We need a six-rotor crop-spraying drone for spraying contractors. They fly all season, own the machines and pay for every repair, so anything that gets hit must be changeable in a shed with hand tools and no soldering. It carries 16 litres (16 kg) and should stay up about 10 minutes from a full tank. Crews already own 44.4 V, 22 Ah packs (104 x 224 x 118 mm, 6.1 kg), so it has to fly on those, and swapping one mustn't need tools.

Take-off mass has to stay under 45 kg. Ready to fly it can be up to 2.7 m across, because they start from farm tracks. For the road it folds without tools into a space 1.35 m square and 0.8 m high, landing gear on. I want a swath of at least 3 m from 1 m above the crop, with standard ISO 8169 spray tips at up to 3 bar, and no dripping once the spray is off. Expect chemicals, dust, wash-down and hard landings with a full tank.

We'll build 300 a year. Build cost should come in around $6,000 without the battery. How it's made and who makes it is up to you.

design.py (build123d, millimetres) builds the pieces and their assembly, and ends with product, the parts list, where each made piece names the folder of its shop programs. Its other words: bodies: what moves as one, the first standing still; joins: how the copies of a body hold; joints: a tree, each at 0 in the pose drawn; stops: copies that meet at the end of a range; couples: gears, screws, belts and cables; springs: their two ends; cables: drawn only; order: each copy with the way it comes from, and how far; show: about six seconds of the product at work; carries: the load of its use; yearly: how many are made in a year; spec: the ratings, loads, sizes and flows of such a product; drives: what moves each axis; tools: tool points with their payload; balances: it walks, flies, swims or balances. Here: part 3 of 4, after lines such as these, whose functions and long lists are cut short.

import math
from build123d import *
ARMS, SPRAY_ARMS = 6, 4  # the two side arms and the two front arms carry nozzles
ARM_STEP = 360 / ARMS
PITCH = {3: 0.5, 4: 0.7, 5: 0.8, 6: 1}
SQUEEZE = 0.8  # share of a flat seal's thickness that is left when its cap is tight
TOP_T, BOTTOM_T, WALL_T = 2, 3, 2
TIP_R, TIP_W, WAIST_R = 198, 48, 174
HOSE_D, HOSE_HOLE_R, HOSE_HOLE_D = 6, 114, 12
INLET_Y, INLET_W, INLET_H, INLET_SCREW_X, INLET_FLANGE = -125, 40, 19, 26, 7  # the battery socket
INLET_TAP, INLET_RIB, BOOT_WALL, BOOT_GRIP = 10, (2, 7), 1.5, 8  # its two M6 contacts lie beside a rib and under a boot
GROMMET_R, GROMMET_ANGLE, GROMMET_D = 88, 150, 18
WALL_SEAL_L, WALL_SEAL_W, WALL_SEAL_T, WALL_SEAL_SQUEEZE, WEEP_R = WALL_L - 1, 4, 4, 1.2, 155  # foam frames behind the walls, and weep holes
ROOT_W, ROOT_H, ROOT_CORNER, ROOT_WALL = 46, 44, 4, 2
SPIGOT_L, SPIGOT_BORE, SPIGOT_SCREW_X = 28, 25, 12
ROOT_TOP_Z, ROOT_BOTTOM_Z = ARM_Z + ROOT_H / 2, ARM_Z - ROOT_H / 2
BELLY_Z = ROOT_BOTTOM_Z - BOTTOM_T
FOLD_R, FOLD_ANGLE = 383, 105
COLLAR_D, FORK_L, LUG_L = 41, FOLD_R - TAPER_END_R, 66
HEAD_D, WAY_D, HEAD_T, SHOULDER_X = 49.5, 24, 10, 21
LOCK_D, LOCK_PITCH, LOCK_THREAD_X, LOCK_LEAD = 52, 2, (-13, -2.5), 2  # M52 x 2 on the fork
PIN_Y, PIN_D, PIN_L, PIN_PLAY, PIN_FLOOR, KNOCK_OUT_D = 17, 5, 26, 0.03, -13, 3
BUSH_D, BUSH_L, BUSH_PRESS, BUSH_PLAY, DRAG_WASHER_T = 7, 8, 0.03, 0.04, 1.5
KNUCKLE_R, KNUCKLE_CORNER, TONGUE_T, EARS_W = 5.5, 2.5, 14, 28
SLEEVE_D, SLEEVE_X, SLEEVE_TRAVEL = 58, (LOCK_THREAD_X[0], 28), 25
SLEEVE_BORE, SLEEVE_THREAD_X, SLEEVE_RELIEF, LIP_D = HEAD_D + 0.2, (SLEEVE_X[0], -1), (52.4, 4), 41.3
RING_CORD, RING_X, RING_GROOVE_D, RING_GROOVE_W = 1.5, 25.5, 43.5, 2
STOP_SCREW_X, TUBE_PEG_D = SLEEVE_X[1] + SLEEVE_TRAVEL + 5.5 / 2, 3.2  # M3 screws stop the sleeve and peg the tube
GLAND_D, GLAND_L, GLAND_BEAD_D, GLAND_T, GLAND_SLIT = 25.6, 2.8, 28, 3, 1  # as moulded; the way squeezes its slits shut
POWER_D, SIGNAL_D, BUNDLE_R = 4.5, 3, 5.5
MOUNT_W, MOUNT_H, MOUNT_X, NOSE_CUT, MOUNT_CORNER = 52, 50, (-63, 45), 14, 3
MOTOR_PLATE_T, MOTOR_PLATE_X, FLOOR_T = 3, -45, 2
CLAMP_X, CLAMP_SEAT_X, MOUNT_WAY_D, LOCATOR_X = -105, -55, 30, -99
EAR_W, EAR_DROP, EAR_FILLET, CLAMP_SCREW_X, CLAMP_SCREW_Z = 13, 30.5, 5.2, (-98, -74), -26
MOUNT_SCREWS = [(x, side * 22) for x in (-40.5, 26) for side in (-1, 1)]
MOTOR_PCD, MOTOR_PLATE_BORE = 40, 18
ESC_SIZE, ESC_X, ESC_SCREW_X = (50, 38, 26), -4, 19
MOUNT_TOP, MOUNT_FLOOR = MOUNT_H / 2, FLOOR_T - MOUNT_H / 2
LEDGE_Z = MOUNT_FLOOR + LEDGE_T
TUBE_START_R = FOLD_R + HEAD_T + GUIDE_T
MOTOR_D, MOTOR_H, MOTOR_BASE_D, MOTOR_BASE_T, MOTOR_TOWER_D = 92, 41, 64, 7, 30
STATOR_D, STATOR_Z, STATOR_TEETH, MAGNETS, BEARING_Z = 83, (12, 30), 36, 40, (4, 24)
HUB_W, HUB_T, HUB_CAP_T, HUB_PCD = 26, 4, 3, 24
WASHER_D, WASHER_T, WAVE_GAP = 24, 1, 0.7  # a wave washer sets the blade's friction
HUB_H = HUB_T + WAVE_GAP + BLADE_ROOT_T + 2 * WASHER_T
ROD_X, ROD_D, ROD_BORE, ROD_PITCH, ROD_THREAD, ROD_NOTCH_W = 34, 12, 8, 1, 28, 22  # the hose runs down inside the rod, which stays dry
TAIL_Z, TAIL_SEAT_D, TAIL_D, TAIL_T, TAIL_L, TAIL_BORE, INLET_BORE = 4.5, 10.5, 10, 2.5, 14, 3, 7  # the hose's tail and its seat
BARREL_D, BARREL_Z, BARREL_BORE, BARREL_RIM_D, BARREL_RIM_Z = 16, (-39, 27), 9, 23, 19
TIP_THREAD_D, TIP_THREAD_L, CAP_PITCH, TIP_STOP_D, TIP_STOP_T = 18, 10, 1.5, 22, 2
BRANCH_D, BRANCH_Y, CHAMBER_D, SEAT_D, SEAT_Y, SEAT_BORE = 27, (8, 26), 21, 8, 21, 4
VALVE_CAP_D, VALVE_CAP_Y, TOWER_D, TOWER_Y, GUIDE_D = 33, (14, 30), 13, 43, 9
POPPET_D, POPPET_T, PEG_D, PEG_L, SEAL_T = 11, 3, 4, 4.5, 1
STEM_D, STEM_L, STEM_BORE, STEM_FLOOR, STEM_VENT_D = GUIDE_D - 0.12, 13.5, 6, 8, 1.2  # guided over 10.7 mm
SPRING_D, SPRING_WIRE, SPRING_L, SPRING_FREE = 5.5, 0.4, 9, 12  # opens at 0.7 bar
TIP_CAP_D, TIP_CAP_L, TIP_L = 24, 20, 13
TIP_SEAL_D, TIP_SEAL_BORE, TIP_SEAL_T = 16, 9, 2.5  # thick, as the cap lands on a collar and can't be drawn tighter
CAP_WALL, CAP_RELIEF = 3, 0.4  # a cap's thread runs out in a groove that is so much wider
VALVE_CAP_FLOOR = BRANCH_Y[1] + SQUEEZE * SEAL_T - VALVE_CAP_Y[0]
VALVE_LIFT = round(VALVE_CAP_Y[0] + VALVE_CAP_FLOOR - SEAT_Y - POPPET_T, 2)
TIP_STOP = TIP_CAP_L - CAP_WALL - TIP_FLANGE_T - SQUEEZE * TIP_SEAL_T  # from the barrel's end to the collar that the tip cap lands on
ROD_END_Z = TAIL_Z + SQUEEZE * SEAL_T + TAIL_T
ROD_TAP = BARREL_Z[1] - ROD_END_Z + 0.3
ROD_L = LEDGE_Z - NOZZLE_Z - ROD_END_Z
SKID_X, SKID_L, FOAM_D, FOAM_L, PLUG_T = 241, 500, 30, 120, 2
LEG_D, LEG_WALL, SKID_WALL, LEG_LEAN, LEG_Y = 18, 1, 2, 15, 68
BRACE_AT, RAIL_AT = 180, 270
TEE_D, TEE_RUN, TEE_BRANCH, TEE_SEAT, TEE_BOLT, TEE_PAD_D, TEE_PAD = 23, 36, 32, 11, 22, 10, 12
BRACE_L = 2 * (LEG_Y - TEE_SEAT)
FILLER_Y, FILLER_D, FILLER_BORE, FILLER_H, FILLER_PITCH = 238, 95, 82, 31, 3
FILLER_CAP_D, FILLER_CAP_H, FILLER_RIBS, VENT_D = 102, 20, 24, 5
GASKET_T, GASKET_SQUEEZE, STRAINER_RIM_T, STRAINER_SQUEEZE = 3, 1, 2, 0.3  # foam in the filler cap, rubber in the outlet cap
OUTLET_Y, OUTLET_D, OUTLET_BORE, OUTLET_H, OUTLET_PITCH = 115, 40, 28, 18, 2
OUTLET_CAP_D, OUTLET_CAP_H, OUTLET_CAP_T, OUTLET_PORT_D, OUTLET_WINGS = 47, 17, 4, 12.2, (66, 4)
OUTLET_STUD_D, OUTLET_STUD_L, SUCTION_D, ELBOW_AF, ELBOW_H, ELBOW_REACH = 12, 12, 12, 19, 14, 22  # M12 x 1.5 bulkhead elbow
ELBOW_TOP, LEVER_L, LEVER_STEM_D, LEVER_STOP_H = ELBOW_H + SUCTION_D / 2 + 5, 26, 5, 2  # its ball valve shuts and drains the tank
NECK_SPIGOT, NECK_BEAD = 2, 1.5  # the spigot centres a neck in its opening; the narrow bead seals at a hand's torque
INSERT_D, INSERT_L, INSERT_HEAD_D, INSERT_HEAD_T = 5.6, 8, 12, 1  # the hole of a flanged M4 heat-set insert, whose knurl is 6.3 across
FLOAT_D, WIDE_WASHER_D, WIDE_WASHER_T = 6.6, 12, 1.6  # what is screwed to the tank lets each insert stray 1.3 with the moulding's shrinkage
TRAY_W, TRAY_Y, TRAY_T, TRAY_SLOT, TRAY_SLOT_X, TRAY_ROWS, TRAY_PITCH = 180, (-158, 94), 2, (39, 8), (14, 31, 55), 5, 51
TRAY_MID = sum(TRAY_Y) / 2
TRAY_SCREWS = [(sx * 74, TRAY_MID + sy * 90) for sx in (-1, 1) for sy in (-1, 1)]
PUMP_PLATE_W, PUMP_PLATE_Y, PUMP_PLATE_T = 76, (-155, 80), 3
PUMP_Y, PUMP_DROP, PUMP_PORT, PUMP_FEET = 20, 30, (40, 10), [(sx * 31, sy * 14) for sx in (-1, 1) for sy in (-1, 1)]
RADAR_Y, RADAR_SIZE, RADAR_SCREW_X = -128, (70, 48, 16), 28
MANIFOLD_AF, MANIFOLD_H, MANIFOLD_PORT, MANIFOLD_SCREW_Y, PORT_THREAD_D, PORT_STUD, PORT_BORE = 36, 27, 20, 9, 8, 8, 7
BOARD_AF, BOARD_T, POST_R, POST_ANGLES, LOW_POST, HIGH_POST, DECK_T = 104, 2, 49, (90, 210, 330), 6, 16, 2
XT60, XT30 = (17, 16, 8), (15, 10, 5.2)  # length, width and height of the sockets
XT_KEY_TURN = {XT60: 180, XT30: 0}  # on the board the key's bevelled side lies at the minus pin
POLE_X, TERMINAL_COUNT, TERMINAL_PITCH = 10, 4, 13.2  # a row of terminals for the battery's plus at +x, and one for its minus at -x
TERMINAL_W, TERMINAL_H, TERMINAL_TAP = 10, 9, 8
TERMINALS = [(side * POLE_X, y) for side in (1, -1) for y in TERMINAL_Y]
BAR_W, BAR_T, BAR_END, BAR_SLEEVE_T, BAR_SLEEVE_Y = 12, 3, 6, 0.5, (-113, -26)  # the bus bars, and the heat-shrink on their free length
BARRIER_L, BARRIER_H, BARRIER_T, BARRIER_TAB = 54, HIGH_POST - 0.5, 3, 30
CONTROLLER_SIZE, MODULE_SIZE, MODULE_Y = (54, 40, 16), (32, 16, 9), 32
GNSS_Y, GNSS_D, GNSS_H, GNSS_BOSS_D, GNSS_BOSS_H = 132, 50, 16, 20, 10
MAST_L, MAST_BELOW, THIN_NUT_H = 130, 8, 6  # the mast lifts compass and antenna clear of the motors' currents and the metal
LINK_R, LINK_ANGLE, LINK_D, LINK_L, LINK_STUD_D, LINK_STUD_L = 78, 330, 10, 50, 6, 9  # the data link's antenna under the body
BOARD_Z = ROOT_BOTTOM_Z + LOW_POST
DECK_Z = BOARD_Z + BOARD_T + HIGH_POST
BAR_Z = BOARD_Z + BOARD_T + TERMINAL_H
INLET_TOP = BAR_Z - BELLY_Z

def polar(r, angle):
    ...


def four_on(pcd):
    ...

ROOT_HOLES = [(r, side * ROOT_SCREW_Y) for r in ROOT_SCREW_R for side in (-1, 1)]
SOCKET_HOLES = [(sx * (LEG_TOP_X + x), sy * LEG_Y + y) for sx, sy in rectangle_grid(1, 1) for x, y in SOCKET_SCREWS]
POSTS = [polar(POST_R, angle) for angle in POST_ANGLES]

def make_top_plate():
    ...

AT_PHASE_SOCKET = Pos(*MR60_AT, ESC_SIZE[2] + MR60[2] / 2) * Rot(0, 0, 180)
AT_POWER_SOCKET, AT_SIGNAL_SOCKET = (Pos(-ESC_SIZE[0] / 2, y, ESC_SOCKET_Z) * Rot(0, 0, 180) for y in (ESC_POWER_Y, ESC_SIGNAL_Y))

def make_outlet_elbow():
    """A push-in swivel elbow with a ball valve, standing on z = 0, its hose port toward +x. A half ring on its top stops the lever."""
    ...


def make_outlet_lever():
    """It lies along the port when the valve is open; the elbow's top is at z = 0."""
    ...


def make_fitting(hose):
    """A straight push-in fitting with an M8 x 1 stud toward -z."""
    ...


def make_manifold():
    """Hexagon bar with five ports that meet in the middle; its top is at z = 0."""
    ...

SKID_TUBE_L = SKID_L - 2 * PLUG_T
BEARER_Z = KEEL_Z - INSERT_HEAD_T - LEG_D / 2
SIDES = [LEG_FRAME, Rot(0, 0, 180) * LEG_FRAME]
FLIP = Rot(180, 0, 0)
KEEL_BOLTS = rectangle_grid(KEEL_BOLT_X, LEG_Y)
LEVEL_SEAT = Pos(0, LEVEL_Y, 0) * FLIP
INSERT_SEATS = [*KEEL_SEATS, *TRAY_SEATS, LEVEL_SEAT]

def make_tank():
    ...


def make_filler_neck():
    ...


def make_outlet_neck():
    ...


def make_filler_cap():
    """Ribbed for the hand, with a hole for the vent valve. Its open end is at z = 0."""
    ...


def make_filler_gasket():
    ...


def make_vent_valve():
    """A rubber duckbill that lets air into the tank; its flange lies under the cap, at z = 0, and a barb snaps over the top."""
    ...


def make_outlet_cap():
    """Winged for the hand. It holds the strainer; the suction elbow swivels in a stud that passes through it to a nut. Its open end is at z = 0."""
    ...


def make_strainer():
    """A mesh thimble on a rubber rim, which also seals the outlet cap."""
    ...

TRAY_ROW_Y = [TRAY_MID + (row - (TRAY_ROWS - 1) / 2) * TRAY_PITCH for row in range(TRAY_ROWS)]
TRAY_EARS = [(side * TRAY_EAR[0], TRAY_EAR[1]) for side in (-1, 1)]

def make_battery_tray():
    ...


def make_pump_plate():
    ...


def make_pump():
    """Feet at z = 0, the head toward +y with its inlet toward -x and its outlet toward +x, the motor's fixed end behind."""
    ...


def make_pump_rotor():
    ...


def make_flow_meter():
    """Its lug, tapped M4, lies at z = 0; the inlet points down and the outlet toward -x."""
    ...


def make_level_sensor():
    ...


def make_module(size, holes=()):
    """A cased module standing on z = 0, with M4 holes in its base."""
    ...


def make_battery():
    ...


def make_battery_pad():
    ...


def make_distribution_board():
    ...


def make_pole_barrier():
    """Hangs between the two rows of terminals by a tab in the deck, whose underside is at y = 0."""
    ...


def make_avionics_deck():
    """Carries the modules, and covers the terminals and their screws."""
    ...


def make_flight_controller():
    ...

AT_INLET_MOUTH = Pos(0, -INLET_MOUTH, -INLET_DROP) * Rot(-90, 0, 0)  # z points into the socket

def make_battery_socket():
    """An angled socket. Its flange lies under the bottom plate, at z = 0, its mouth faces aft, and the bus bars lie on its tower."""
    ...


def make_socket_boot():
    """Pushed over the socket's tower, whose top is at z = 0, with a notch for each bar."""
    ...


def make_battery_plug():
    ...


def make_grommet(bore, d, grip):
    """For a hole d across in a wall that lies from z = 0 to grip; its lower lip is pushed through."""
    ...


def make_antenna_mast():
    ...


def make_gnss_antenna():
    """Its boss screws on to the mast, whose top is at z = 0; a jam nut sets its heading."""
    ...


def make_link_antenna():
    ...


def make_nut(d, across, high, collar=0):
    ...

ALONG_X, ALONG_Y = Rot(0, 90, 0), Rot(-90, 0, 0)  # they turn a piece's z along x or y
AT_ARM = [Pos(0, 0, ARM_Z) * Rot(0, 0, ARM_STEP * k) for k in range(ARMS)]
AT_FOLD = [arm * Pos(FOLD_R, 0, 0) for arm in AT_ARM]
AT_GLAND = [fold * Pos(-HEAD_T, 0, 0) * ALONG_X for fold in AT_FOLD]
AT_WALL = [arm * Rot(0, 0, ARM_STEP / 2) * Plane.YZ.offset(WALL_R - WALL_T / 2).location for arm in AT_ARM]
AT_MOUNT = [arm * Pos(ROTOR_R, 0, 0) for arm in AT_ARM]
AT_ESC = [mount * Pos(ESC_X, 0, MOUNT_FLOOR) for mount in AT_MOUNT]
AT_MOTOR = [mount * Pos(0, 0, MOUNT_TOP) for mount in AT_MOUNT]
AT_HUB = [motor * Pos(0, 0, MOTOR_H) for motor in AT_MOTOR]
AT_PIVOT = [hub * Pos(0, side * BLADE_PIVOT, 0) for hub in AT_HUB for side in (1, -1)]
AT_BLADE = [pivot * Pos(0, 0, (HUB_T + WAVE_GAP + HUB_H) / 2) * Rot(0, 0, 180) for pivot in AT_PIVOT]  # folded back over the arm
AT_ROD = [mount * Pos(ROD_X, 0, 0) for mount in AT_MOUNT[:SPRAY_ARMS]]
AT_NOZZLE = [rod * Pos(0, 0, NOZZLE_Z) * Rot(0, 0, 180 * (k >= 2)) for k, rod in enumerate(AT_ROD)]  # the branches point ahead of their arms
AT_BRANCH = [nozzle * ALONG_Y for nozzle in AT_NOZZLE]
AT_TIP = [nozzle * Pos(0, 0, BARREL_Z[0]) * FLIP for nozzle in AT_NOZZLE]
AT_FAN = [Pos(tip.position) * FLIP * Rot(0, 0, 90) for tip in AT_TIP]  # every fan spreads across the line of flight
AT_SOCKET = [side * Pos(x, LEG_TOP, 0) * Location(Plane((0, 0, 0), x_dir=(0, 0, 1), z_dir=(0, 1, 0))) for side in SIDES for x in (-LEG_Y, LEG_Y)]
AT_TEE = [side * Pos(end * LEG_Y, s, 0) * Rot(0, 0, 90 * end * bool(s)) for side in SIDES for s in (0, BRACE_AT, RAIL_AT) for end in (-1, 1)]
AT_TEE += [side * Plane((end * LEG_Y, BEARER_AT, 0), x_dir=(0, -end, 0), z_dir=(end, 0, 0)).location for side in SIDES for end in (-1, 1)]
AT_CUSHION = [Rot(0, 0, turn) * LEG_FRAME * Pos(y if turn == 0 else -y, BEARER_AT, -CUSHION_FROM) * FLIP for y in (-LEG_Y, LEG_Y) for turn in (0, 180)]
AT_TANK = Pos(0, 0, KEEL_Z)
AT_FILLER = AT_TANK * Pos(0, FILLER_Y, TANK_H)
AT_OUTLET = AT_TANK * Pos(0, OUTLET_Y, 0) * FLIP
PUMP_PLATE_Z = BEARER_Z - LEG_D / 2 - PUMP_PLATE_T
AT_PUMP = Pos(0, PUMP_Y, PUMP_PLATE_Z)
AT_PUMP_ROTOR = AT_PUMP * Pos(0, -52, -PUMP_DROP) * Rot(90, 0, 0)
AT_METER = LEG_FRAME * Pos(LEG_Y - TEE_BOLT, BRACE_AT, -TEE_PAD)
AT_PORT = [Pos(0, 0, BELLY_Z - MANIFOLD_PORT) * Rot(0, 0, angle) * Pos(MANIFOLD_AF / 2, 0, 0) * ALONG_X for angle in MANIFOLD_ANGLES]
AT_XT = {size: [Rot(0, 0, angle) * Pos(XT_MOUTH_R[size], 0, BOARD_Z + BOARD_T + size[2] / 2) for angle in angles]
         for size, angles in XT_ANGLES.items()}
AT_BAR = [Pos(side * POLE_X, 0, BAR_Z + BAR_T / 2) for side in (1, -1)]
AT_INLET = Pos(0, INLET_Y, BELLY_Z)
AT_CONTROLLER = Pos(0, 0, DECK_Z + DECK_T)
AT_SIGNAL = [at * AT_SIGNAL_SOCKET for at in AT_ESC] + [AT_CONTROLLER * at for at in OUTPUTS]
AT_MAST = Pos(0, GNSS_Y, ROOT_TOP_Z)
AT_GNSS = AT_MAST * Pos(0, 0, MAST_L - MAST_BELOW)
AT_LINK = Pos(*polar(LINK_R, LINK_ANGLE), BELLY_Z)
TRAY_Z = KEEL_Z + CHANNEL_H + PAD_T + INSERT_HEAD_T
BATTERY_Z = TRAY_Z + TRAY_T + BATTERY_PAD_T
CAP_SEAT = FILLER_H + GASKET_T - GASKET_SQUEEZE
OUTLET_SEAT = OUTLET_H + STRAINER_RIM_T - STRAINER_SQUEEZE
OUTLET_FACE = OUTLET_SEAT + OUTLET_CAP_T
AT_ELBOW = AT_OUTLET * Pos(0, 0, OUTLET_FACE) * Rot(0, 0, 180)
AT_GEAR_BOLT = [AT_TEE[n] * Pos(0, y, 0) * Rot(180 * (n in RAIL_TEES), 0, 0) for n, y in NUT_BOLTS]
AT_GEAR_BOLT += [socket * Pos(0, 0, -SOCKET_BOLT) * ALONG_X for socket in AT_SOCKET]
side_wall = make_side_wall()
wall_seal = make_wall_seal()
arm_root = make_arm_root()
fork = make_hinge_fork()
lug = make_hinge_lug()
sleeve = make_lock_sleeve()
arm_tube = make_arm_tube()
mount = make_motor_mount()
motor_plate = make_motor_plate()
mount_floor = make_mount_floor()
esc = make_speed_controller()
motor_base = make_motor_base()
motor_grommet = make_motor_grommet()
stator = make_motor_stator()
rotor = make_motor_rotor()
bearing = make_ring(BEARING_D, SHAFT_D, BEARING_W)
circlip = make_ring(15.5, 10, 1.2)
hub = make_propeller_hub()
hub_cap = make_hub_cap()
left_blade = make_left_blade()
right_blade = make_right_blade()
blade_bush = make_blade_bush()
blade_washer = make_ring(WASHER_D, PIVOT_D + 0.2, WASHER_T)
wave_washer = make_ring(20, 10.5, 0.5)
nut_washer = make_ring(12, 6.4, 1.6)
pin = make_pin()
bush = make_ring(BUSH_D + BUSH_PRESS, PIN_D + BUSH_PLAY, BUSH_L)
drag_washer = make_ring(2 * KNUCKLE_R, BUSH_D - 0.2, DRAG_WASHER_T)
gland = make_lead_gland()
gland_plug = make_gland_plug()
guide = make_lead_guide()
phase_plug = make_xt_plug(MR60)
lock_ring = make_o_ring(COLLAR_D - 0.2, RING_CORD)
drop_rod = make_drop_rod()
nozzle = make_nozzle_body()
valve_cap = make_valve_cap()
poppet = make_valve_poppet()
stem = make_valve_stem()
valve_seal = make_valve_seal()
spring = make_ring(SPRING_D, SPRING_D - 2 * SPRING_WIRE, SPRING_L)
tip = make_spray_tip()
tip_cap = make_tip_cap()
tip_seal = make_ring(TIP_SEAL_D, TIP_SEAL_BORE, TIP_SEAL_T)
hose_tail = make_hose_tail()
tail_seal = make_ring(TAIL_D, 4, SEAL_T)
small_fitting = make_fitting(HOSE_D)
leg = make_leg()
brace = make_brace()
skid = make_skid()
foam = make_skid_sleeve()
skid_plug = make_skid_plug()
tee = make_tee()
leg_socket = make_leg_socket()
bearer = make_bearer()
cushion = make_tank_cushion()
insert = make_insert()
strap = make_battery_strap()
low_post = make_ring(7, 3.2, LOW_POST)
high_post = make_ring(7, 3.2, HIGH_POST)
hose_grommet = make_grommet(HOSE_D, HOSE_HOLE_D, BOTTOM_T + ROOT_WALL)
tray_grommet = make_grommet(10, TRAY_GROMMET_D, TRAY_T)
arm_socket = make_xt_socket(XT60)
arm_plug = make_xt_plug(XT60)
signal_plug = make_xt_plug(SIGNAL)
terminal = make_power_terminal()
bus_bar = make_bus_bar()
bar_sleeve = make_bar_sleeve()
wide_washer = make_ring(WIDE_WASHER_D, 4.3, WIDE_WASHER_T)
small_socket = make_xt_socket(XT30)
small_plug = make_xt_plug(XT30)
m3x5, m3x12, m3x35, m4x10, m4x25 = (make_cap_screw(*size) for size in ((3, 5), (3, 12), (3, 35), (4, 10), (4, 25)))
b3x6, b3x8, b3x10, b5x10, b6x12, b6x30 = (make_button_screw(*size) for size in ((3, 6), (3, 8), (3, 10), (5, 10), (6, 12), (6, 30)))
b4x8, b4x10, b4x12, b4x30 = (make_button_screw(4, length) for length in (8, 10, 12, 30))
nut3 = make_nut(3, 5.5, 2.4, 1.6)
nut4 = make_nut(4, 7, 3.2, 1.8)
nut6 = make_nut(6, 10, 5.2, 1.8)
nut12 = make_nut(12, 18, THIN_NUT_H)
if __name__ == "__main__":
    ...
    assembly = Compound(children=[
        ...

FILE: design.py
        Pos(0, 0, ROOT_TOP_Z) * make_top_plate(),  # Top plate-1
        *[at * side_wall for at in AT_WALL],  # Side wall
        *[at * Pos(0, 0, -WALL_SEAL_T) * wall_seal for at in AT_WALL],  # Wall seal
        *[arm * Pos(TIP_R, 0, 0) * arm_root for arm in AT_ARM],  # Arm root
        *[arm * Pos(x, y, ROOT_H / 2 + TOP_T) * b4x8 for arm in AT_ARM for x, y in ROOT_HOLES],  # Top screw
        *[arm * Pos(x, y, -ROOT_H / 2 - BOTTOM_T) * FLIP * b4x10 for arm in AT_ARM for x, y in ROOT_HOLES],  # Bottom screw
        *[fold * fork for fold in AT_FOLD],  # Hinge fork
        *[at * gland for at in AT_GLAND],  # Lead gland
        *[at * Pos(0, -BUNDLE_R, -GLAND_T) * gland_plug for at in AT_GLAND[SPRAY_ARMS:]],  # Gland plug
        *[fold * Rot(turn, 0, 0) * Pos(SPIGOT_SCREW_X - FORK_L, 0, COLLAR_D / 2) * b4x8 for fold in AT_FOLD for turn in (0, 180)],  # Fork screw
        *[fold * Pos(0, PIN_Y, PIN_FLOOR) * pin for fold in AT_FOLD],  # Hinge pin
        *[fold * lug for fold in AT_FOLD],  # Hinge lug
        *[fold * Pos(0, PIN_Y, z) * bush for fold in AT_FOLD for z in (0, -BUSH_L)],  # Hinge bush
        *[fold * Pos(0, PIN_Y, 0) * Rot(turn, 0, 0) * Pos(0, 0, TONGUE_T / 2) * drag_washer for fold in AT_FOLD for turn in (0, 180)],  # Drag washer
        *[fold * Pos(HEAD_T, 0, 0) * Rot(0, -90, 0) * guide for fold in AT_FOLD],  # Lead guide
        *[fold * sleeve for fold in AT_FOLD],  # Lock sleeve
        *[fold * Pos(RING_X, 0, 0) * ALONG_X * lock_ring for fold in AT_FOLD],  # Sleeve ring
        *[fold * Rot(turn, 0, 0) * Pos(STOP_SCREW_X, 0, COLLAR_D / 2) * m3x5 for fold in AT_FOLD for turn in (0, 180)],  # Stop screw
        *[arm * Pos(TUBE_START_R, 0, 0) * arm_tube for arm in AT_ARM],  # Arm tube
        *[at * mount for at in AT_MOUNT],  # Motor mount
        *[at * Pos(LOCATOR_X, 0, COLLAR_D / 2) * m3x5 for at in AT_MOUNT],  # Locating screw
        *[at * Pos(x, EAR_W / 2, CLAMP_SCREW_Z) * ALONG_Y * m3x12 for at in AT_MOUNT for x in CLAMP_SCREW_X],  # Clamp screw
        *[at * Pos(0, 0, -MOTOR_PLATE_T) * motor_plate for at in AT_MOTOR],  # Motor plate
        *[at * Pos(0, 0, -MOUNT_H / 2) * mount_floor for at in AT_MOUNT],  # Mount floor
        *[at * Pos(x, y, 0) * b4x12 for at in AT_MOTOR for x, y in MOUNT_SCREWS],  # Mount screw
        *[at * Pos(x, y, -MOUNT_H / 2) * FLIP * b3x8 for at in AT_MOUNT for x, y in MOUNT_SCREWS],  # Floor screw
        *[at * esc for at in AT_ESC],  # Speed controller
        *[at * AT_PHASE_SOCKET * phase_plug for at in AT_ESC],  # Motor plug
        *[at * AT_POWER_SOCKET * arm_plug for at in AT_ESC],  # Controller plug
        *[at * signal_plug for at in AT_SIGNAL],  # Signal plug
        *[at * Pos(ESC_X + side * ESC_SCREW_X, 0, -MOUNT_H / 2) * FLIP * b3x6 for at in AT_MOUNT for side in (-1, 1)],  # Controller screw
        *[at * motor_base for at in AT_MOTOR],  # Motor base
        *[at * motor_grommet for at in AT_MOTOR],  # Motor grommet
        *[at * stator for at in AT_MOTOR],  # Motor stator
        *[at * Pos(0, 0, z) * bearing for at in AT_MOTOR for z in BEARING_Z],  # Motor bearing
        *[at * rotor for at in AT_MOTOR],  # Motor rotor
        *[at * Pos(0, 0, BEARING_Z[0] - 1.2) * circlip for at in AT_MOTOR],  # Motor circlip
        *[at * Pos(x, y, -MOTOR_PLATE_T) * FLIP * m4x10 for at in AT_MOTOR for x, y in four_on(MOTOR_PCD)],  # Motor screw
        *[at * hub for at in AT_HUB],  # Propeller hub
        *[at * Pos(0, 0, HUB_H) * hub_cap for at in AT_HUB],  # Hub cap
        *[at * Pos(x, y, HUB_H + HUB_CAP_T) * m4x25 for at in AT_HUB for x, y in four_on(HUB_PCD)],  # Hub screw
        *[at * left_blade for n, at in enumerate(AT_BLADE) if n // 2 % 2 == 0],  # Left blade
        *[at * right_blade for n, at in enumerate(AT_BLADE) if n // 2 % 2 == 1],  # Right blade
        *[at * Pos(0, 0, HUB_T) * blade_bush for at in AT_PIVOT],  # Blade bush
        *[at * Pos(0, 0, HUB_T) * wave_washer for at in AT_PIVOT],  # Wave washer
        *[at * Pos(0, 0, z) * blade_washer for at in AT_PIVOT for z in (HUB_T + WAVE_GAP, HUB_H - WASHER_T)],  # Blade washer
        *[at * FLIP * b6x30 for at in AT_PIVOT],  # Blade bolt
        *[at * Pos(0, 0, HUB_H + HUB_CAP_T) * nut_washer for at in AT_PIVOT],  # Nut washer
        *[at * Pos(0, 0, HUB_H + HUB_CAP_T + 1.6) * nut6 for at in AT_PIVOT],  # Blade nut
        *[at * Pos(0, 0, LEDGE_Z) * drop_rod for at in AT_ROD],  # Drop rod
        *[at * Pos(0, 0, MOUNT_FLOOR) * FLIP * nut12 for at in AT_ROD],  # Rod nut
        *[at * Pos(0, 0, BARREL_Z[1]) * nut12 for at in AT_NOZZLE],  # Nozzle nut
        *[at * Pos(0, 0, ROD_END_Z - TAIL_T) * hose_tail for at in AT_NOZZLE],  # Hose tail
        *[at * Pos(0, 0, TAIL_Z) * tail_seal for at in AT_NOZZLE],  # Tail seal
        *[at * nozzle for at in AT_NOZZLE],  # Nozzle body
        *[at * Pos(0, 0, SEAT_Y) * poppet for at in AT_BRANCH],  # Valve poppet
        *[at * Pos(0, 0, SEAT_Y + POPPET_T) * stem for at in AT_BRANCH],  # Valve stem
        *[at * Pos(0, 0, SEAT_Y + POPPET_T + STEM_FLOOR) * spring for at in AT_BRANCH],  # Valve spring
        *[at * Pos(0, 0, BRANCH_Y[1]) * valve_seal for at in AT_BRANCH],  # Valve seal
        *[at * Pos(0, 0, VALVE_CAP_Y[0]) * valve_cap for at in AT_BRANCH],  # Valve cap
        *[at * tip_seal for at in AT_TIP],  # Tip seal
        *[at * Pos(0, 0, SQUEEZE * TIP_SEAL_T) * tip for at in AT_FAN],  # Spray tip
        *[at * Pos(0, 0, -TIP_STOP) * tip_cap for at in AT_FAN],  # Tip cap
        *[at * leg_socket for at in AT_SOCKET],  # Leg socket
        *[Pos(x, y, ROOT_BOTTOM_Z) * b4x10 for x, y in SOCKET_HOLES],  # Socket screw
        *[side * Pos(x, TEE_SEAT, 0) * Rot(0, 0, 90) * leg for side in SIDES for x in (-LEG_Y, LEG_Y)],  # Leg

        *[side * Pos(-BRACE_L / 2, s, 0) * brace for side in SIDES for s in (BRACE_AT, RAIL_AT)],  # Brace
        *[side * Pos(-SKID_TUBE_L / 2, 0, 0) * skid for side in SIDES],  # Skid
        *[side * Rot(0, 90 * end, 0) * Pos(0, 0, SKID_L / 2 - FOAM_L) * foam for side in SIDES for end in (-1, 1)],  # Skid sleeve
        *[side * Rot(0, 90 * end, 0) * Pos(0, 0, SKID_TUBE_L / 2) * skid_plug for side in SIDES for end in (-1, 1)],  # Skid plug
        *[at * tee for at in AT_TEE],  # Tee
        *[at * Pos(0, 0, TEE_PAD) * b4x30 for at in AT_GEAR_BOLT],  # Gear bolt
        *[at * Pos(0, 0, -TEE_PAD) * FLIP * nut4 for at in AT_GEAR_BOLT],  # Gear nut
        *[Pos(0, y, BEARER_Z) * bearer for y in (-LEG_Y, LEG_Y)],  # Bearer
        *[at * cushion for at in AT_CUSHION],  # Tank cushion
        *[Pos(x, y, PUMP_PLATE_Z) * FLIP * wide_washer for x, y in KEEL_BOLTS],  # Tank washer
        *[Pos(x, y, PUMP_PLATE_Z - WIDE_WASHER_T) * FLIP * b4x30 for x, y in KEEL_BOLTS],  # Tank bolt
        AT_TANK * make_tank(),  # Tank-1
        *[AT_TANK * seat * insert for seat in INSERT_SEATS],  # Tank insert
        AT_FILLER * make_filler_neck(),  # Filler neck-1
        AT_FILLER * Pos(0, 0, CAP_SEAT - GASKET_T) * make_filler_gasket(),  # Filler gasket-1
        AT_FILLER * Pos(0, 0, CAP_SEAT + CAP_WALL - FILLER_CAP_H) * make_filler_cap(),  # Filler cap-1
        AT_FILLER * Pos(0, 0, CAP_SEAT) * make_vent_valve(),  # Vent valve-1
        AT_OUTLET * make_outlet_neck(),  # Outlet neck-1
        AT_OUTLET * Pos(0, 0, OUTLET_SEAT) * FLIP * make_strainer(),  # Strainer-1
        AT_OUTLET * Pos(0, 0, OUTLET_FACE - OUTLET_CAP_H) * make_outlet_cap(),  # Outlet cap-1
        AT_ELBOW * make_outlet_elbow(),  # Outlet elbow-1
        AT_ELBOW * Pos(0, 0, ELBOW_TOP) * make_outlet_lever(),  # Outlet lever-1
        AT_OUTLET * Pos(0, 0, OUTLET_SEAT) * FLIP * nut12,  # Outlet nut-1
        AT_TANK * LEVEL_SEAT * Pos(0, 0, INSERT_HEAD_T) * make_level_sensor(),  # Level sensor-1
        Pos(0, 0, TRAY_Z) * make_battery_tray(),  # Battery tray-1
        *[Pos(x, y, TRAY_Z + TRAY_T) * wide_washer for x, y in TRAY_SCREWS],  # Tray washer
        *[Pos(x, y, TRAY_Z + TRAY_T + WIDE_WASHER_T) * b4x12 for x, y in TRAY_SCREWS],  # Tray screw
        *[Pos(x, y, TRAY_Z) * tray_grommet for x, y in TRAY_EARS],  # Tray grommet
        Pos(0, TRAY_MID, TRAY_Z + TRAY_T) * make_battery_pad(),  # Battery pad-1
        Pos(0, TRAY_MID, BATTERY_Z) * make_battery(),  # Battery-1
        *[Pos(0, y, TRAY_Z) * strap for y in TRAY_ROW_Y[1::2]],  # Battery strap
        AT_PUMP * Pos(0, -PUMP_Y, 0) * make_pump_plate(),  # Pump plate-1
        AT_PUMP * make_pump(),  # Pump-1
        AT_PUMP_ROTOR * make_pump_rotor(),  # Pump rotor-1
        *[AT_PUMP * Pos(x, y, PUMP_PLATE_T) * b4x10 for x, y in PUMP_FEET],  # Pump screw
        AT_PUMP * Pos(0, RADAR_Y - PUMP_Y, 0) * FLIP * make_module(RADAR_SIZE, [(-RADAR_SCREW_X, 0), (RADAR_SCREW_X, 0)]),  # Terrain radar-1
        *[AT_PUMP * Pos(side * RADAR_SCREW_X, RADAR_Y - PUMP_Y, PUMP_PLATE_T) * b4x10 for side in (-1, 1)],  # Radar screw
        AT_METER * make_flow_meter(),  # Flow meter-1
        AT_METER * Pos(0, 0, 2 * TEE_PAD) * b4x30,  # Meter bolt-1
        Pos(0, 0, BELLY_Z) * make_manifold(),  # Manifold-1
        *[Pos(0, side * MANIFOLD_SCREW_Y, ROOT_BOTTOM_Z) * b3x10 for side in (-1, 1)],  # Manifold screw
        *[at * small_fitting for at in AT_PORT[:-1]],  # Branch fitting
        AT_PORT[-1] * make_fitting(8),  # Feed fitting-1
        Pos(0, 0, BOARD_Z) * make_distribution_board(),  # Distribution board-1
        *[at * arm_socket for at in AT_XT[XT60]],  # Arm socket
        *[at * Rot(XT_KEY_TURN[XT60], 0, 0) * arm_plug for at in AT_XT[XT60]],  # Arm plug
        *[at * small_socket for at in AT_XT[XT30]],  # Small socket
        *[at * small_plug for at in AT_XT[XT30]],  # Small plug
        *[Pos(x, y, BOARD_Z + BOARD_T) * terminal for x, y in TERMINALS],  # Power terminal
        *[at * bus_bar for at in AT_BAR],  # Bus bar
        *[at * bar_sleeve for at in AT_BAR],  # Bar sleeve
        *[Pos(x, y, BAR_Z + BAR_T) * b5x10 for x, y in TERMINALS],  # Terminal screw
        *[at * Pos(0, INLET_Y, BAR_T / 2) * b6x12 for at in AT_BAR],  # Contact screw
        Pos(-BARRIER_T / 2, 0, DECK_Z) * Plane.YZ.location * make_pole_barrier(),  # Pole barrier-1
        *[Pos(x, y, ROOT_BOTTOM_Z) * low_post for x, y in POSTS],  # Board post
        *[Pos(x, y, BOARD_Z + BOARD_T) * high_post for x, y in POSTS],  # Deck post
        Pos(0, 0, DECK_Z) * make_avionics_deck(),  # Avionics deck-1
        *[Pos(x, y, DECK_Z + DECK_T) * m3x35 for x, y in POSTS],  # Post screw
        *[Pos(x, y, BELLY_Z) * FLIP * nut3 for x, y in POSTS],  # Post nut
        AT_CONTROLLER * make_flight_controller(),  # Flight controller-1
        Pos(0, MODULE_Y, DECK_Z + DECK_T) * make_module(MODULE_SIZE),  # Power module-1
        Pos(0, -MODULE_Y, DECK_Z + DECK_T) * make_module(MODULE_SIZE),  # Receiver-1
        AT_GNSS * make_antenna_mast(),  # Antenna mast-1
        *[at * nut12 for at in (AT_MAST * FLIP, AT_MAST * Pos(0, 0, TOP_T), AT_GNSS * Pos(0, 0, -GNSS_BOSS_H) * FLIP)],  # Mast nut
        AT_GNSS * make_gnss_antenna(),  # GNSS antenna-1
        AT_LINK * make_link_antenna(),  # Link antenna-1
        AT_LINK * Pos(0, 0, BOTTOM_T) * make_nut(LINK_STUD_D, 10, 3.2),  # Link nut-1
        Pos(*polar(GROMMET_R, GROMMET_ANGLE), BELLY_Z) * make_grommet(12, GROMMET_D, BOTTOM_T),  # Grommet-1
        *[arm * Pos(HOSE_HOLE_R, 0, ROOT_WALL - ROOT_H / 2) * FLIP * hose_grommet for arm in AT_ARM[:SPRAY_ARMS]],  # Hose grommet
        AT_INLET * make_battery_socket(),  # Battery socket-1
        AT_INLET * Pos(0, 0, INLET_TOP) * make_socket_boot(),  # Socket boot-1
        *[Pos(side * INLET_SCREW_X, INLET_Y, ROOT_BOTTOM_Z) * b3x10 for side in (-1, 1)],  # Battery socket screw
        AT_INLET * AT_INLET_MOUTH * make_battery_plug(),  # Battery plug-1
    ])


# ---------------------------------------------------------------- product
def spot(at, x=0, y=0, z=0):
    return [round(v, 3) for v in (at * Pos(x, y, z)).position]


def way(at, x=0, y=0, z=0):
    return [round(v, 6) for v in ((at * Pos(x, y, z)).position - at.position).normalized()]


def of(name, k=0, each=1):
    """The copies of a piece that belong to the k-th arm, side or nozzle."""
    return [f"{name}-{k * each + n + 1}" for n in range(each)]


def one(name, k=0):
    return f"{name}-{k + 1}"


def blade(n):
    return one(("Left blade", "Right blade")[n // 2 % 2], n // 4 * 2 + n % 2)


def made(name, material, finish, **more):
    return {name: {"folder": name.lower().replace(" ", "_"), "material": material, "finish": finish, **more}}


def bought(name, sold_as, finish=None, material=None, grams=None, **more):
    words = {"bought": sold_as, "finish": finish, "material": material, "grams": grams, **more}
    return {name: {key: value for key, value in words.items() if value is not None}}


def thread(male, d, pitch, start, end):
    return {"male": male, "d": d, "pitch": pitch, "from": list(start), "to": list(end)}


def tapped(d, spots, z0, z1):
    return [thread(False, d, PITCH[d], (x, y, z0), (x, y, z1)) for x, y in spots]


def along_z(male, d, pitch, z0, z1):
    return thread(male, d, pitch, (0, 0, z0), (0, 0, z1))


def both_ends(length):
    return [along_z(True, ROD_D, ROD_PITCH, 0, -ROD_THREAD), along_z(True, ROD_D, ROD_PITCH, -length, ROD_THREAD - length)]


ALUMINIUM, HARD_ALUMINIUM = "aluminium 6061-T6", "aluminium 7075-T6"
LAMINATE, NYLON, ACETAL = "phenolic laminate", "PA6-GF30", "acetal (POM)"
ANODISED, DARK, BLACK, LIGHT = "#45474a anodised aluminium", "#3d3f42 plastic", "#1d1e20 plastic", "#c4c6c8 plastic"
TUBE_GREY, STAINLESS = "#5b5d60 anodised aluminium", "stainless steel 304"
MOTOR = "8318 brushless outrunner motor, 100 rpm/V, 44.4 V, 60 A peak"
PUMP = "diaphragm pump with brushless motor and driver, 44.4 V 60 W, 5 L/min"
ELBOW = "push-in swivel elbow with ball valve and O-ring, 12 mm hose to M12 x 1.5 bulkhead"
# Every screw and jam nut on a metal thread is set with medium thread-locker; through bolts have nylon-insert nuts
SCREWS = {"Top screw": "ISO7380 M4x8", "Bottom screw": "ISO7380 M4x10", "Fork screw": "ISO7380 M4x8", "Stop screw": "ISO4762 M3x5",
          "Locating screw": "ISO4762 M3x5", "Clamp screw": "ISO4762 M3x12", "Mount screw": "ISO7380 M4x12", "Floor screw": "ISO7380 M3x8",
          "Controller screw": "ISO7380 M3x6", "Motor screw": "ISO4762 M4x10", "Hub screw": "ISO4762 M4x25", "Blade nut": "ISO7040 M6",
          "Nut washer": "ISO7089 M6", "Wave washer": "DIN137 M10", "Socket screw": "ISO7380 M4x10", "Gear bolt": "ISO7380 M4x30",
          "Gear nut": "ISO10511 M4", "Tank bolt": "ISO7380 M4x30", "Tray screw": "ISO7380 M4x12", "Pump screw": "ISO7380 M4x10",
          "Radar screw": "ISO7380 M4x10", "Meter bolt": "ISO7380 M4x30", "Manifold screw": "ISO7380 M3x10", "Post screw": "ISO4762 M3x35",
          "Post nut": "ISO10511 M3", "Battery socket screw": "ISO7380 M3x10", "Rod nut": "ISO4035 M12x1", "Mast nut": "ISO4035 M12x1",
          "Link nut": "ISO4035 M6x0.75", "Outlet nut": "ISO4035 M12x1.5", "Nozzle nut": "ISO4035 M12x1", "Terminal screw": "ISO7380 M5x10",
          "Contact screw": "ISO7380 M6x12"}
WIDE_WASHER = "heavy washer DIN 7349, 4.3 x 12 x 1.6"

PIECES = {
    **made("Top plate", ALUMINIUM, "#c4c6c8 anodised aluminium"), **made("Bottom plate", ALUMINIUM, ANODISED),
    **made("Side wall", LAMINATE, DARK), **made("Wall seal", "foam", "#1d1e20 foam"),
    **made("Arm root", "aluminium A356", "#5b5d60 paint"),
    **made("Hinge fork", ALUMINIUM, ANODISED, threads=[thread(True, LOCK_D, LOCK_PITCH, *[(x, 0, 0) for x in LOCK_THREAD_X])]),
    **made("Hinge lug", ALUMINIUM, ANODISED), **made("Lead gland", "rubber EPDM", "black rubber"), **made("Lead guide", ACETAL, BLACK),
    **made("Lock sleeve", ALUMINIUM, "#2c2d30 anodised aluminium",
           threads=[thread(False, LOCK_D, LOCK_PITCH, *[(x, 0, 0) for x in SLEEVE_THREAD_X])]),
    **made("Arm tube", ALUMINIUM, TUBE_GREY),
    **made("Motor mount", ALUMINIUM, ANODISED, threads=[thread(False, ROD_D, ROD_PITCH, (ROD_X, 0, MOUNT_FLOOR), (ROD_X, 0, LEDGE_Z))]),
    **made("Motor plate", ALUMINIUM, "#8f9194 anodised aluminium"), **made("Mount floor", ALUMINIUM, ANODISED),
    **made("Propeller hub", HARD_ALUMINIUM, ANODISED), **made("Hub cap", HARD_ALUMINIUM, ANODISED),
    **made("Blade bush", "stainless steel 303", STAINLESS),
    **made("Drop rod", ALUMINIUM, ANODISED, threads=both_ends(ROD_L)), **made("Antenna mast", ALUMINIUM, ANODISED, threads=both_ends(MAST_L)),
    **made("Nozzle body", ACETAL, BLACK, threads=[along_z(False, ROD_D, ROD_PITCH, BARREL_Z[1], BARREL_Z[1] - ROD_TAP),
                                                  along_z(True, TIP_THREAD_D, CAP_PITCH, BARREL_Z[0], BARREL_Z[0] + TIP_THREAD_L),
                                                  thread(True, BRANCH_D, CAP_PITCH, (0, BRANCH_Y[1], 0), (0, VALVE_CAP_Y[0] + 1, 0))]),
    **made("Valve cap", ACETAL, BLACK, threads=[along_z(False, BRANCH_D, CAP_PITCH, 0, VALVE_CAP_FLOOR - 2 * CAP_PITCH)]),
    **made("Tip cap", ACETAL, BLACK, threads=[along_z(False, TIP_THREAD_D, CAP_PITCH, 0, TIP_CAP_L - CAP_WALL - 2 * CAP_PITCH)]),
    **made("Valve poppet", "rubber FKM", "black rubber"), **made("Valve seal", "rubber FKM", "black rubber"),
    **made("Valve stem", ACETAL, BLACK), **made("Valve spring", STAINLESS, STAINLESS), **made("Manifold", ACETAL, BLACK),
    **made("Leg socket", ALUMINIUM, ANODISED), **made("Leg", HARD_ALUMINIUM, ANODISED), **made("Brace", HARD_ALUMINIUM, ANODISED),
    **made("Skid", HARD_ALUMINIUM, TUBE_GREY), **made("Bearer", ALUMINIUM, ANODISED), **made("Tank cushion", "rubber EPDM", "black rubber"),
    **made("Tee", NYLON, BLACK), **made("Skid sleeve", "foam", "#505255 foam"),
    **made("Tank", "HDPE", DARK),
    **made("Filler neck", "HDPE", DARK, threads=[along_z(True, FILLER_D, FILLER_PITCH, FILLER_H - NECK_BEAD, FILLER_H - 3.5 * FILLER_PITCH - 2)]),
    **made("Outlet neck", "HDPE", DARK, threads=[along_z(True, OUTLET_D, OUTLET_PITCH, OUTLET_H - NECK_BEAD, OUTLET_H - 3.5 * OUTLET_PITCH - 2)]),
    **made("Filler cap", "PP", LIGHT, threads=[along_z(False, FILLER_D, FILLER_PITCH, 0, FILLER_CAP_H - CAP_WALL - 2 * FILLER_PITCH)]),
    **made("Outlet cap", "PP", BLACK, threads=[along_z(False, OUTLET_D, OUTLET_PITCH, 0, OUTLET_CAP_H - OUTLET_CAP_T - 2 * OUTLET_PITCH)]),
    **made("Filler gasket", "foam", "#1d1e20 foam"),  # closed-cell EPDM
    **made("Battery tray", ALUMINIUM, "#c4c6c8 anodised aluminium"),
    **made("Pump plate", LAMINATE, DARK), **made("Avionics deck", LAMINATE, DARK), **made("Distribution board", "FR4", "green plastic"),
    **made("Bus bar", "copper", "tin"), **made("Pole barrier", LAMINATE, DARK),
    **{name: {"bought": size, "material": STAINLESS} for name, size in SCREWS.items()},
    **bought("Blade bolt", "ISO7380 M6x30", "zinc steel", "alloy steel 42CrMo4"),  # class 10.9, zinc flake
    **bought("Blade washer", "thrust washer 24 x 10.2 x 1", BLACK, ACETAL, 0.5),
    **bought("Tank washer", WIDE_WASHER, STAINLESS, STAINLESS, 1.2), **bought("Tray washer", WIDE_WASHER, STAINLESS, STAINLESS, 1.2),
    **bought("Tank insert", "flanged heat-set insert M4 x 8, flange 12, knurl 6.3, for a 5.6 hole", "brass", "brass C360", 1.9,
             threads=[along_z(False, 4, PITCH[4], INSERT_HEAD_T, -INSERT_L)]),
    **bought("Sleeve ring", "ORING 40.8x1.5", material="rubber NBR"),
    **bought("Hinge pin", "hardened dowel pin ISO 8734 5 m6 x 26", "steel", "stainless steel 420", 4),
    **bought("Hinge bush", "wrapped plain bush ISO 3547, 5 x 7 x 8, tinned bronze with a PTFE running layer", "tin", "phosphor bronze", 1.2),
    **bought("Drag washer", "polyurethane washer 11 x 6.8 x 1.5, 95 Shore A", "black rubber", "TPU", 0.1),
    **bought("Gland plug", "blanking plug for a 6 mm gland hole", BLACK, "PA6", 0.5),
    **bought("Motor base", MOTOR, ANODISED, ALUMINIUM, 70, threads=tapped(4, four_on(MOTOR_PCD), 0, MOTOR_BASE_T)),
    **bought("Motor stator", MOTOR, "copper", "copper", 345), **bought("Motor bearing", MOTOR, "steel", "bearing steel 100Cr6", 11),
    **bought("Motor circlip", MOTOR, "blackened steel", "spring steel", 1), **bought("Motor grommet", MOTOR, "black rubber", "rubber EPDM", 0.3),
    **bought("Motor rotor", MOTOR, "#2c2d30 anodised aluminium", ALUMINIUM, 200, threads=tapped(4, four_on(HUB_PCD), MOTOR_H, MOTOR_H - 9.5)),
    **bought("Speed controller", "potted field-oriented speed controller with XT60, signal and MR60 sockets, 12S 80 A", ANODISED, ALUMINIUM, 85,
             threads=tapped(3, [(-ESC_SCREW_X, 0), (ESC_SCREW_X, 0)], 0, 6)),
    **bought("Left blade", "folding propeller blade 30 x 9 inch with a 10 mm eye, anticlockwise", "#6a6c6f plastic", NYLON, 68),
    **bought("Right blade", "folding propeller blade 30 x 9 inch with a 10 mm eye, clockwise", "#6a6c6f plastic", NYLON, 68),
    **bought("Motor plug", "MR60 plug, three poles, 60 A", "#e0b020 plastic", "PA6 V0", 5),
    **bought("Hose tail", "flat-faced hose tail for 6 x 4 mm hose, flange 10", STAINLESS, "stainless steel 316", 2),
    **bought("Tail seal", "flat seal 10 x 4 x 1", "black rubber", "rubber FKM", 0.1),
    **bought("Spray tip", "flat-fan spray tip 110-03, ISO 8169, with locating flats", "#33363a plastic", ACETAL, 1.5),
    **bought("Tip seal", "flat seal 16 x 9 x 2.5", "black rubber", "rubber FKM", 0.6),
    **bought("Branch fitting", "push-in fitting with sealing ring, 6 mm hose to M8 x 1", BLACK, STAINLESS, 8,
             threads=[along_z(True, PORT_THREAD_D, 1, 0, -PORT_STUD)]),
    **bought("Feed fitting", "push-in fitting with sealing ring, 8 mm hose to M8 x 1", BLACK, STAINLESS, 10,
             threads=[along_z(True, PORT_THREAD_D, 1, 0, -PORT_STUD)]),
    **bought("Outlet elbow", ELBOW, BLACK, ACETAL, 20, threads=[along_z(True, OUTLET_STUD_D, 1.5, 0, -OUTLET_STUD_L)]),
    **bought("Outlet lever", ELBOW, BLACK, ACETAL, 3),
    **bought("Strainer", "50 mesh strainer with rubber rim, 39 x 36", "black rubber", "rubber EPDM", 6),
    **bought("Vent valve", "duckbill vent valve for a 5 mm hole", "black rubber", "rubber FKM", 0.6),
    **bought("Skid plug", "ribbed rubber tube plug 18 x 2", "black rubber", "TPE", 1.4),
    **bought("Battery pad", "self-adhesive anti-slip pad 2 mm", "black rubber", "foam", 10),
    **bought("Grommet", "rubber grommet 12 x 18 x 3", "black rubber", "rubber EPDM", 1.6),
    **bought("Hose grommet", "rubber grommet 6 x 12 x 5", "black rubber", "rubber EPDM", 1),
    **bought("Tray grommet", "rubber grommet 10 x 14 x 2", "black rubber", "rubber EPDM", 0.9),
    **bought("Pump", PUMP, BLACK, NYLON, 320, threads=tapped(4, PUMP_FEET, 0, -7)), **bought("Pump rotor", PUMP, ANODISED, ALUMINIUM, 70),
    **bought("Flow meter", "turbine flow meter 5 V, 0.3 to 6 L/min, with a brass M4 insert", BLACK, ACETAL, 30,
             threads=[along_z(False, 4, PITCH[4], 0, -9)]),
    **bought("Level sensor", "capacitive liquid level sensor 5 V with M4 stud", BLACK, "ABS", 6, threads=[along_z(True, 4, PITCH[4], 0, -6)]),
    **bought("Terrain radar", "24 GHz radar altimeter 5 V 1.5 W", DARK, "ASA", 85,
             threads=tapped(4, [(-RADAR_SCREW_X, 0), (RADAR_SCREW_X, 0)], 0, 9)),
    **bought("Battery", "lithium polymer battery 12S 44.4 V 22 Ah 25C with protection board, 250 A slow fuse and thermistor", "#4a4c50 plastic",
             "ABS", 6100),
    **bought("Battery strap", "hook-and-loop battery strap 25 x 600", "black fabric", "fabric", 14),
    **bought("Battery socket", "angled anti-spark panel socket with 10 mm contacts and M6 brass terminals, 250 A, 500 A peak", BLACK, "PA6 V0", 70,
             threads=tapped(3, [(-INLET_SCREW_X, 0), (INLET_SCREW_X, 0)], 0, -INLET_FLANGE)
             + tapped(6, [(-POLE_X, 0), (POLE_X, 0)], INLET_TOP, INLET_TOP - INLET_TAP)),
    **bought("Socket boot", "push-on terminal boot for the anti-spark panel socket", "black rubber", "silicone", 4),
    **bought("Power terminal", "solder-in power terminal 10 x 10 x 9, M5, 85 A", "tin", "brass C360", 6,
             threads=tapped(5, [(0, 0)], TERMINAL_H, TERMINAL_H - TERMINAL_TAP)),
    **bought("Bar sleeve", "heat-shrink sleeve 16 mm, 600 V, 87 long", BLACK, "LDPE", 1.4),
    **bought("Battery plug", "anti-spark plug with 10 mm contacts, 250 A, 500 A peak", BLACK, "PA6 V0", 35),
    **bought("Arm socket", "XT60PW board socket, 60 A", "#e0b020 plastic", "PA6 V0", 4),
    **bought("Arm plug", "XT60 plug, 60 A", "#e0b020 plastic", "PA6 V0", 4),
    **bought("Controller plug", "XT60 plug, 60 A", "#e0b020 plastic", "PA6 V0", 4),
    **bought("Signal plug", "keyed signal plug, three poles", "white plastic", "PA6 V0", 0.5),
    **bought("Small socket", "XT30PW board socket, 30 A", "#e0b020 plastic", "PA6 V0", 1.5),
    **bought("Small plug", "XT30 plug, 30 A", "#e0b020 plastic", "PA6 V0", 1),
    **bought("Board post", "nylon spacer 7 x 3.2 x 6", "white plastic", "PA6", 0.2),
    **bought("Deck post", "nylon spacer 7 x 3.2 x 16", "white plastic", "PA6", 0.5),
    **bought("Flight controller", "sealed agricultural flight controller with inertial sensor and barometer, 5 V 3 W", ANODISED, ALUMINIUM, 56),
    **bought("Power module", "potted power module 12S to 5 V 3 A with voltage sensing", BLACK, "ABS", 15),
    **bought("Receiver", "sealed 2.4 GHz receiver and data link 5 V", BLACK, "ABS", 12),
    **bought("GNSS antenna", "sealed GNSS receiver with compass and status lamp 5 V, M12 x 1 socket", BLACK, "ASA", 35,
             threads=[along_z(False, ROD_D, ROD_PITCH, 2, -GNSS_BOSS_H)]),
    **bought("Link antenna", "2.4 GHz stub antenna with bulkhead stud M6 x 0.75", BLACK, "ABS", 7,
             threads=[along_z(True, LINK_STUD_D, 0.75, 0, LINK_STUD_L)]),
}

BODIES, JOINS, JOINTS, COUPLES, STOPS, DRIVES, SPRINGS = {"frame": ["Bottom plate-1"]}, [], [], [], [], [], []
UNLOCKED = 360 * SLEEVE_TRAVEL / LOCK_PITCH
SPREAD = 90
for k, (fold, motor) in enumerate(zip(AT_FOLD, AT_MOTOR)):
    n, onward = k + 1, (k + 1) % ARMS + 1
    carried = {"Hinge lug": 1, "Hinge bush": 2, "Drag washer": 2, "Lead guide": 1, "Stop screw": 2, "Arm tube": 1, "Motor mount": 1,
               "Locating screw": 1, "Clamp screw": 2, "Motor plate": 1, "Mount floor": 1, "Mount screw": 4, "Floor screw": 4, "Speed controller": 1,
               "Motor plug": 1, "Controller plug": 1, "Signal plug": 1, "Controller screw": 2, "Motor base": 1, "Motor grommet": 1, "Motor stator": 1,
               "Motor bearing": 2, "Motor screw": 4}
    if k < SPRAY_ARMS:
        carried |= dict.fromkeys(("Drop rod", "Rod nut", "Nozzle nut", "Hose tail", "Tail seal", "Nozzle body", "Valve spring", "Valve seal",
                                  "Valve cap", "Tip seal", "Spray tip", "Tip cap"), 1)
    spinning = {"Motor rotor": 1, "Motor circlip": 1, "Propeller hub": 1, "Hub cap": 1, "Hub screw": 4, "Blade bush": 2, "Wave washer": 2,
                "Blade washer": 4, "Blade bolt": 2, "Nut washer": 2, "Blade nut": 2}
    BODIES[f"arm {n}"] = [copy for name, each in carried.items() for copy in of(name, k, each)]
    BODIES[f"sleeve {n}"] = [one("Lock sleeve", k), one("Sleeve ring", k)]
    BODIES[f"propeller {n}"] = [copy for name, each in spinning.items() for copy in of(name, k, each)]
    # The pin is set in retaining compound, and the locked sleeve covers both its ends
    JOINS += [[one("Hinge fork", k), one("Arm root", k), "glue"], [one("Hinge pin", k), one("Hinge fork", k), "glue"],
              *[[bush, one("Hinge lug", k), "press"] for bush in of("Hinge bush", k, 2)], [one("Arm tube", k), one("Hinge lug", k), "glue"],
              [one("Lead gland", k), one("Hinge fork", k), "press"], [one("Motor mount", k), one("Arm tube", k), "clamp"],
              *[[one(plug, k), one("Speed controller", k), "press"] for plug in ("Motor plug", "Controller plug", "Signal plug")],
              [one("Signal plug", ARMS + k), "Flight controller-1", "press"], [one("Wall seal", k), one("Side wall", k), "glue"]]
    # The arms fold all one way round, each behind the next, so the next one is swung aside first
    JOINTS += [{"name": f"fold {n}", "type": "hinge", "on": "frame", "moves": f"arm {n}", "at": spot(fold, y=PIN_Y), "axis": [0, 0, 1],
                "range": [0, FOLD_ANGLE], "holds_by": [one("Drag washer", 2 * k), one("Hinge fork", k)],
                "after": {f"lock {n}.turn": UNLOCKED, f"lock {onward}.turn": UNLOCKED, f"fold {onward}": ARM_STEP}},
               {"name": f"lock {n}", "type": "turn-slide", "on": f"arm {n}", "moves": f"sleeve {n}", "at": spot(fold), "axis": way(fold, x=1),
                "range": {"slide": [0, SLEEVE_TRAVEL], "turn": [0, UNLOCKED]}, "holds_by": [one("Sleeve ring", k), one("Hinge lug", k)]},
               {"name": f"rotor {n}", "type": "hinge", "on": f"arm {n}", "moves": f"propeller {n}", "at": spot(motor), "axis": [0, 0, (-1) ** k]}]
    COUPLES += [{"follows": f"lock {n}.slide", "drive": f"lock {n}.turn", "ratio": LOCK_PITCH / 360,
                 "between": [one("Lock sleeve", k), one("Hinge fork", k)]}]
    STOPS += [{"joint": f"fold {n}", "at": end, "between": [one("Hinge lug", k), one("Hinge fork", k)]} for end in (0, FOLD_ANGLE)]
    STOPS += [{"joint": f"lock {n}.slide", "at": 0, "between": [one("Lock sleeve", k), one("Hinge lug", k)]},
              {"joint": f"lock {n}.slide", "at": SLEEVE_TRAVEL, "between": [one("Lock sleeve", k), one("Stop screw", 2 * k)]}]
    # 100 rpm/V is 0.095 N m/A: 2.5 N m at 26 A, 5 N m at 53 A, and 4,440 rpm at 44.4 V
    DRIVES += [{"joint": f"rotor {n}", "by": [one("Motor stator", k), one("Motor rotor", k)], "rated": 2.5, "peak": 5, "speed": 4440 * 6,
                "brake": False}]
    for b, letter in enumerate("ab"):
        name = f"blade {n}{letter}"
        BODIES[name] = [blade(2 * k + b)]
        JOINTS += [{"name": name, "type": "hinge", "on": f"propeller {n}", "moves": name, "at": spot(AT_BLADE[2 * k + b]), "axis": [0, 0, 2 * b - 1],
                    "range": [0, 2 * SPREAD],
                    "holds_by": [one("Blade washer", 4 * k + 2 * b), blade(2 * k + b)]}]
        STOPS += [{"joint": name, "at": end, "between": [blade(2 * k + b), one("Propeller hub", k)]} for end in (0, 2 * SPREAD)]
for k, branch in enumerate(AT_BRANCH):
    name, spring_z = f"valve {k + 1}", SEAT_Y + POPPET_T + STEM_FLOOR
    BODIES[name] = [one("Valve poppet", k), one("Valve stem", k)]
    JOINS += [[*BODIES[name], "press"]]
    JOINTS += [{"name": name, "type": "slide", "on": f"arm {k + 1}", "moves": name, "at": spot(branch, z=SEAT_Y), "axis": way(branch, z=1),
                "range": [0, VALVE_LIFT], "holds_by": "load"}]
    STOPS += [{"joint": name, "at": end, "between": [one("Valve poppet", k), one(other, k)]}
              for end, other in ((0, "Nozzle body"), (VALVE_LIFT, "Valve cap"))]
    SPRINGS += [{"copy": one("Valve spring", k), "from": [f"arm {k + 1}", spot(branch, z=spring_z + SPRING_L)],
                 "to": [name, spot(branch, z=spring_z)]}]
BODIES |= {"pump rotor": ["Pump rotor-1"], "cap": ["Filler cap-1", "Filler gasket-1", "Vent valve-1"], "lever": ["Outlet lever-1"]}
JOINTS += [{"name": "pump", "type": "hinge", "on": "frame", "moves": "pump rotor", "at": spot(AT_PUMP_ROTOR), "axis": [0, 1, 0]},
           {"name": "filler", "type": "screw", "on": "frame", "moves": "cap", "at": spot(AT_FILLER), "axis": [0, 0, 1], "pitch": FILLER_PITCH,
            "range": [0, 5 * 360], "comes_out": True, "holds_by": ["Filler gasket-1", "Filler neck-1"]},
           {"name": "shut-off", "type": "hinge", "on": "frame", "moves": "lever", "at": spot(AT_ELBOW, z=ELBOW_TOP), "axis": way(AT_ELBOW, z=1),
            "range": [0, 90], "holds_by": ["Outlet lever-1", "Outlet elbow-1"]}]
STOPS += [{"joint": "shut-off", "at": end, "between": ["Outlet lever-1", "Outlet elbow-1"]} for end in (0, 90)]
DRIVES += [{"joint": "pump", "by": ["Pump-1", "Pump rotor-1"], "rated": 0.15, "peak": 0.3, "speed": 3000 * 6, "brake": False}]
INSERTS = of("Tank insert", 0, len(INSERT_SEATS))
JOINS += [[copy, "Tank-1", "weld"] for copy in ("Filler neck-1", "Outlet neck-1")]  # spin welds
JOINS += [[copy, "Tank-1", "press"] for copy in INSERTS]  # knurled and melted in
JOINS += [[one("Tank cushion", n), one("Bearer", n // 2), "press"] for n in range(4)]

JOINS += [[one("Gland plug", k - SPRAY_ARMS), one("Lead gland", k), "press"] for k in range(SPRAY_ARMS, ARMS)]
JOINS += [[one(name, n), one("Skid", n // 2), "press"] for name in ("Skid sleeve", "Skid plug") for n in range(4)]
JOINS += [[copy, "Avionics deck-1", "glue"] for copy in ("Flight controller-1", "Power module-1", "Receiver-1")]  # foam tape
JOINS += [[strap_copy, copy, "tie"] for strap_copy in of("Battery strap", 0, 2) for copy in ("Battery-1", "Battery tray-1")]  # hook and loop
OUTLETS = [(one(f"{kind} socket", n), one(f"{kind} plug", n), at) for kind, size in (("Arm", XT60), ("Small", XT30))
           for n, at in enumerate(AT_XT[size])]
# The plugs hold by their sprung contacts, and pull out by hand
JOINS += [join for socket, plug, _ in OUTLETS for join in ([socket, "Distribution board-1", "solder"], [plug, socket, "press"])]
JOINS += [[copy, "Battery socket-1", "press"] for copy in ("Battery plug-1", "Socket boot-1")]
JOINS += [[copy, "Distribution board-1", "solder"] for copy in of("Power terminal", 0, len(TERMINALS))]
JOINS += [[one("Bar sleeve", n), one("Bus bar", n), "press"] for n in range(2)]  # shrunk on
JOINS += [["Pole barrier-1", "Avionics deck-1", "glue"]]
JOINS += [["Battery pad-1", "Battery tray-1", "glue"], ["Vent valve-1", "Filler cap-1", "snap"], ["Filler gasket-1", "Filler cap-1", "press"]]


def put(copies, at=Location(), travel=30, **toward):
    """A step of the assembly; x, y or z, in the frame at, is the side that the copies come from."""
    step = {"put": [copies] if isinstance(copies, str) else copies}
    return step | {"from": way(at, **toward), "travel": travel} if toward else step


def group(name, steps, *args, **toward):
    return [{"group": name, "steps": steps}, put("@" + name, *args, **toward)]
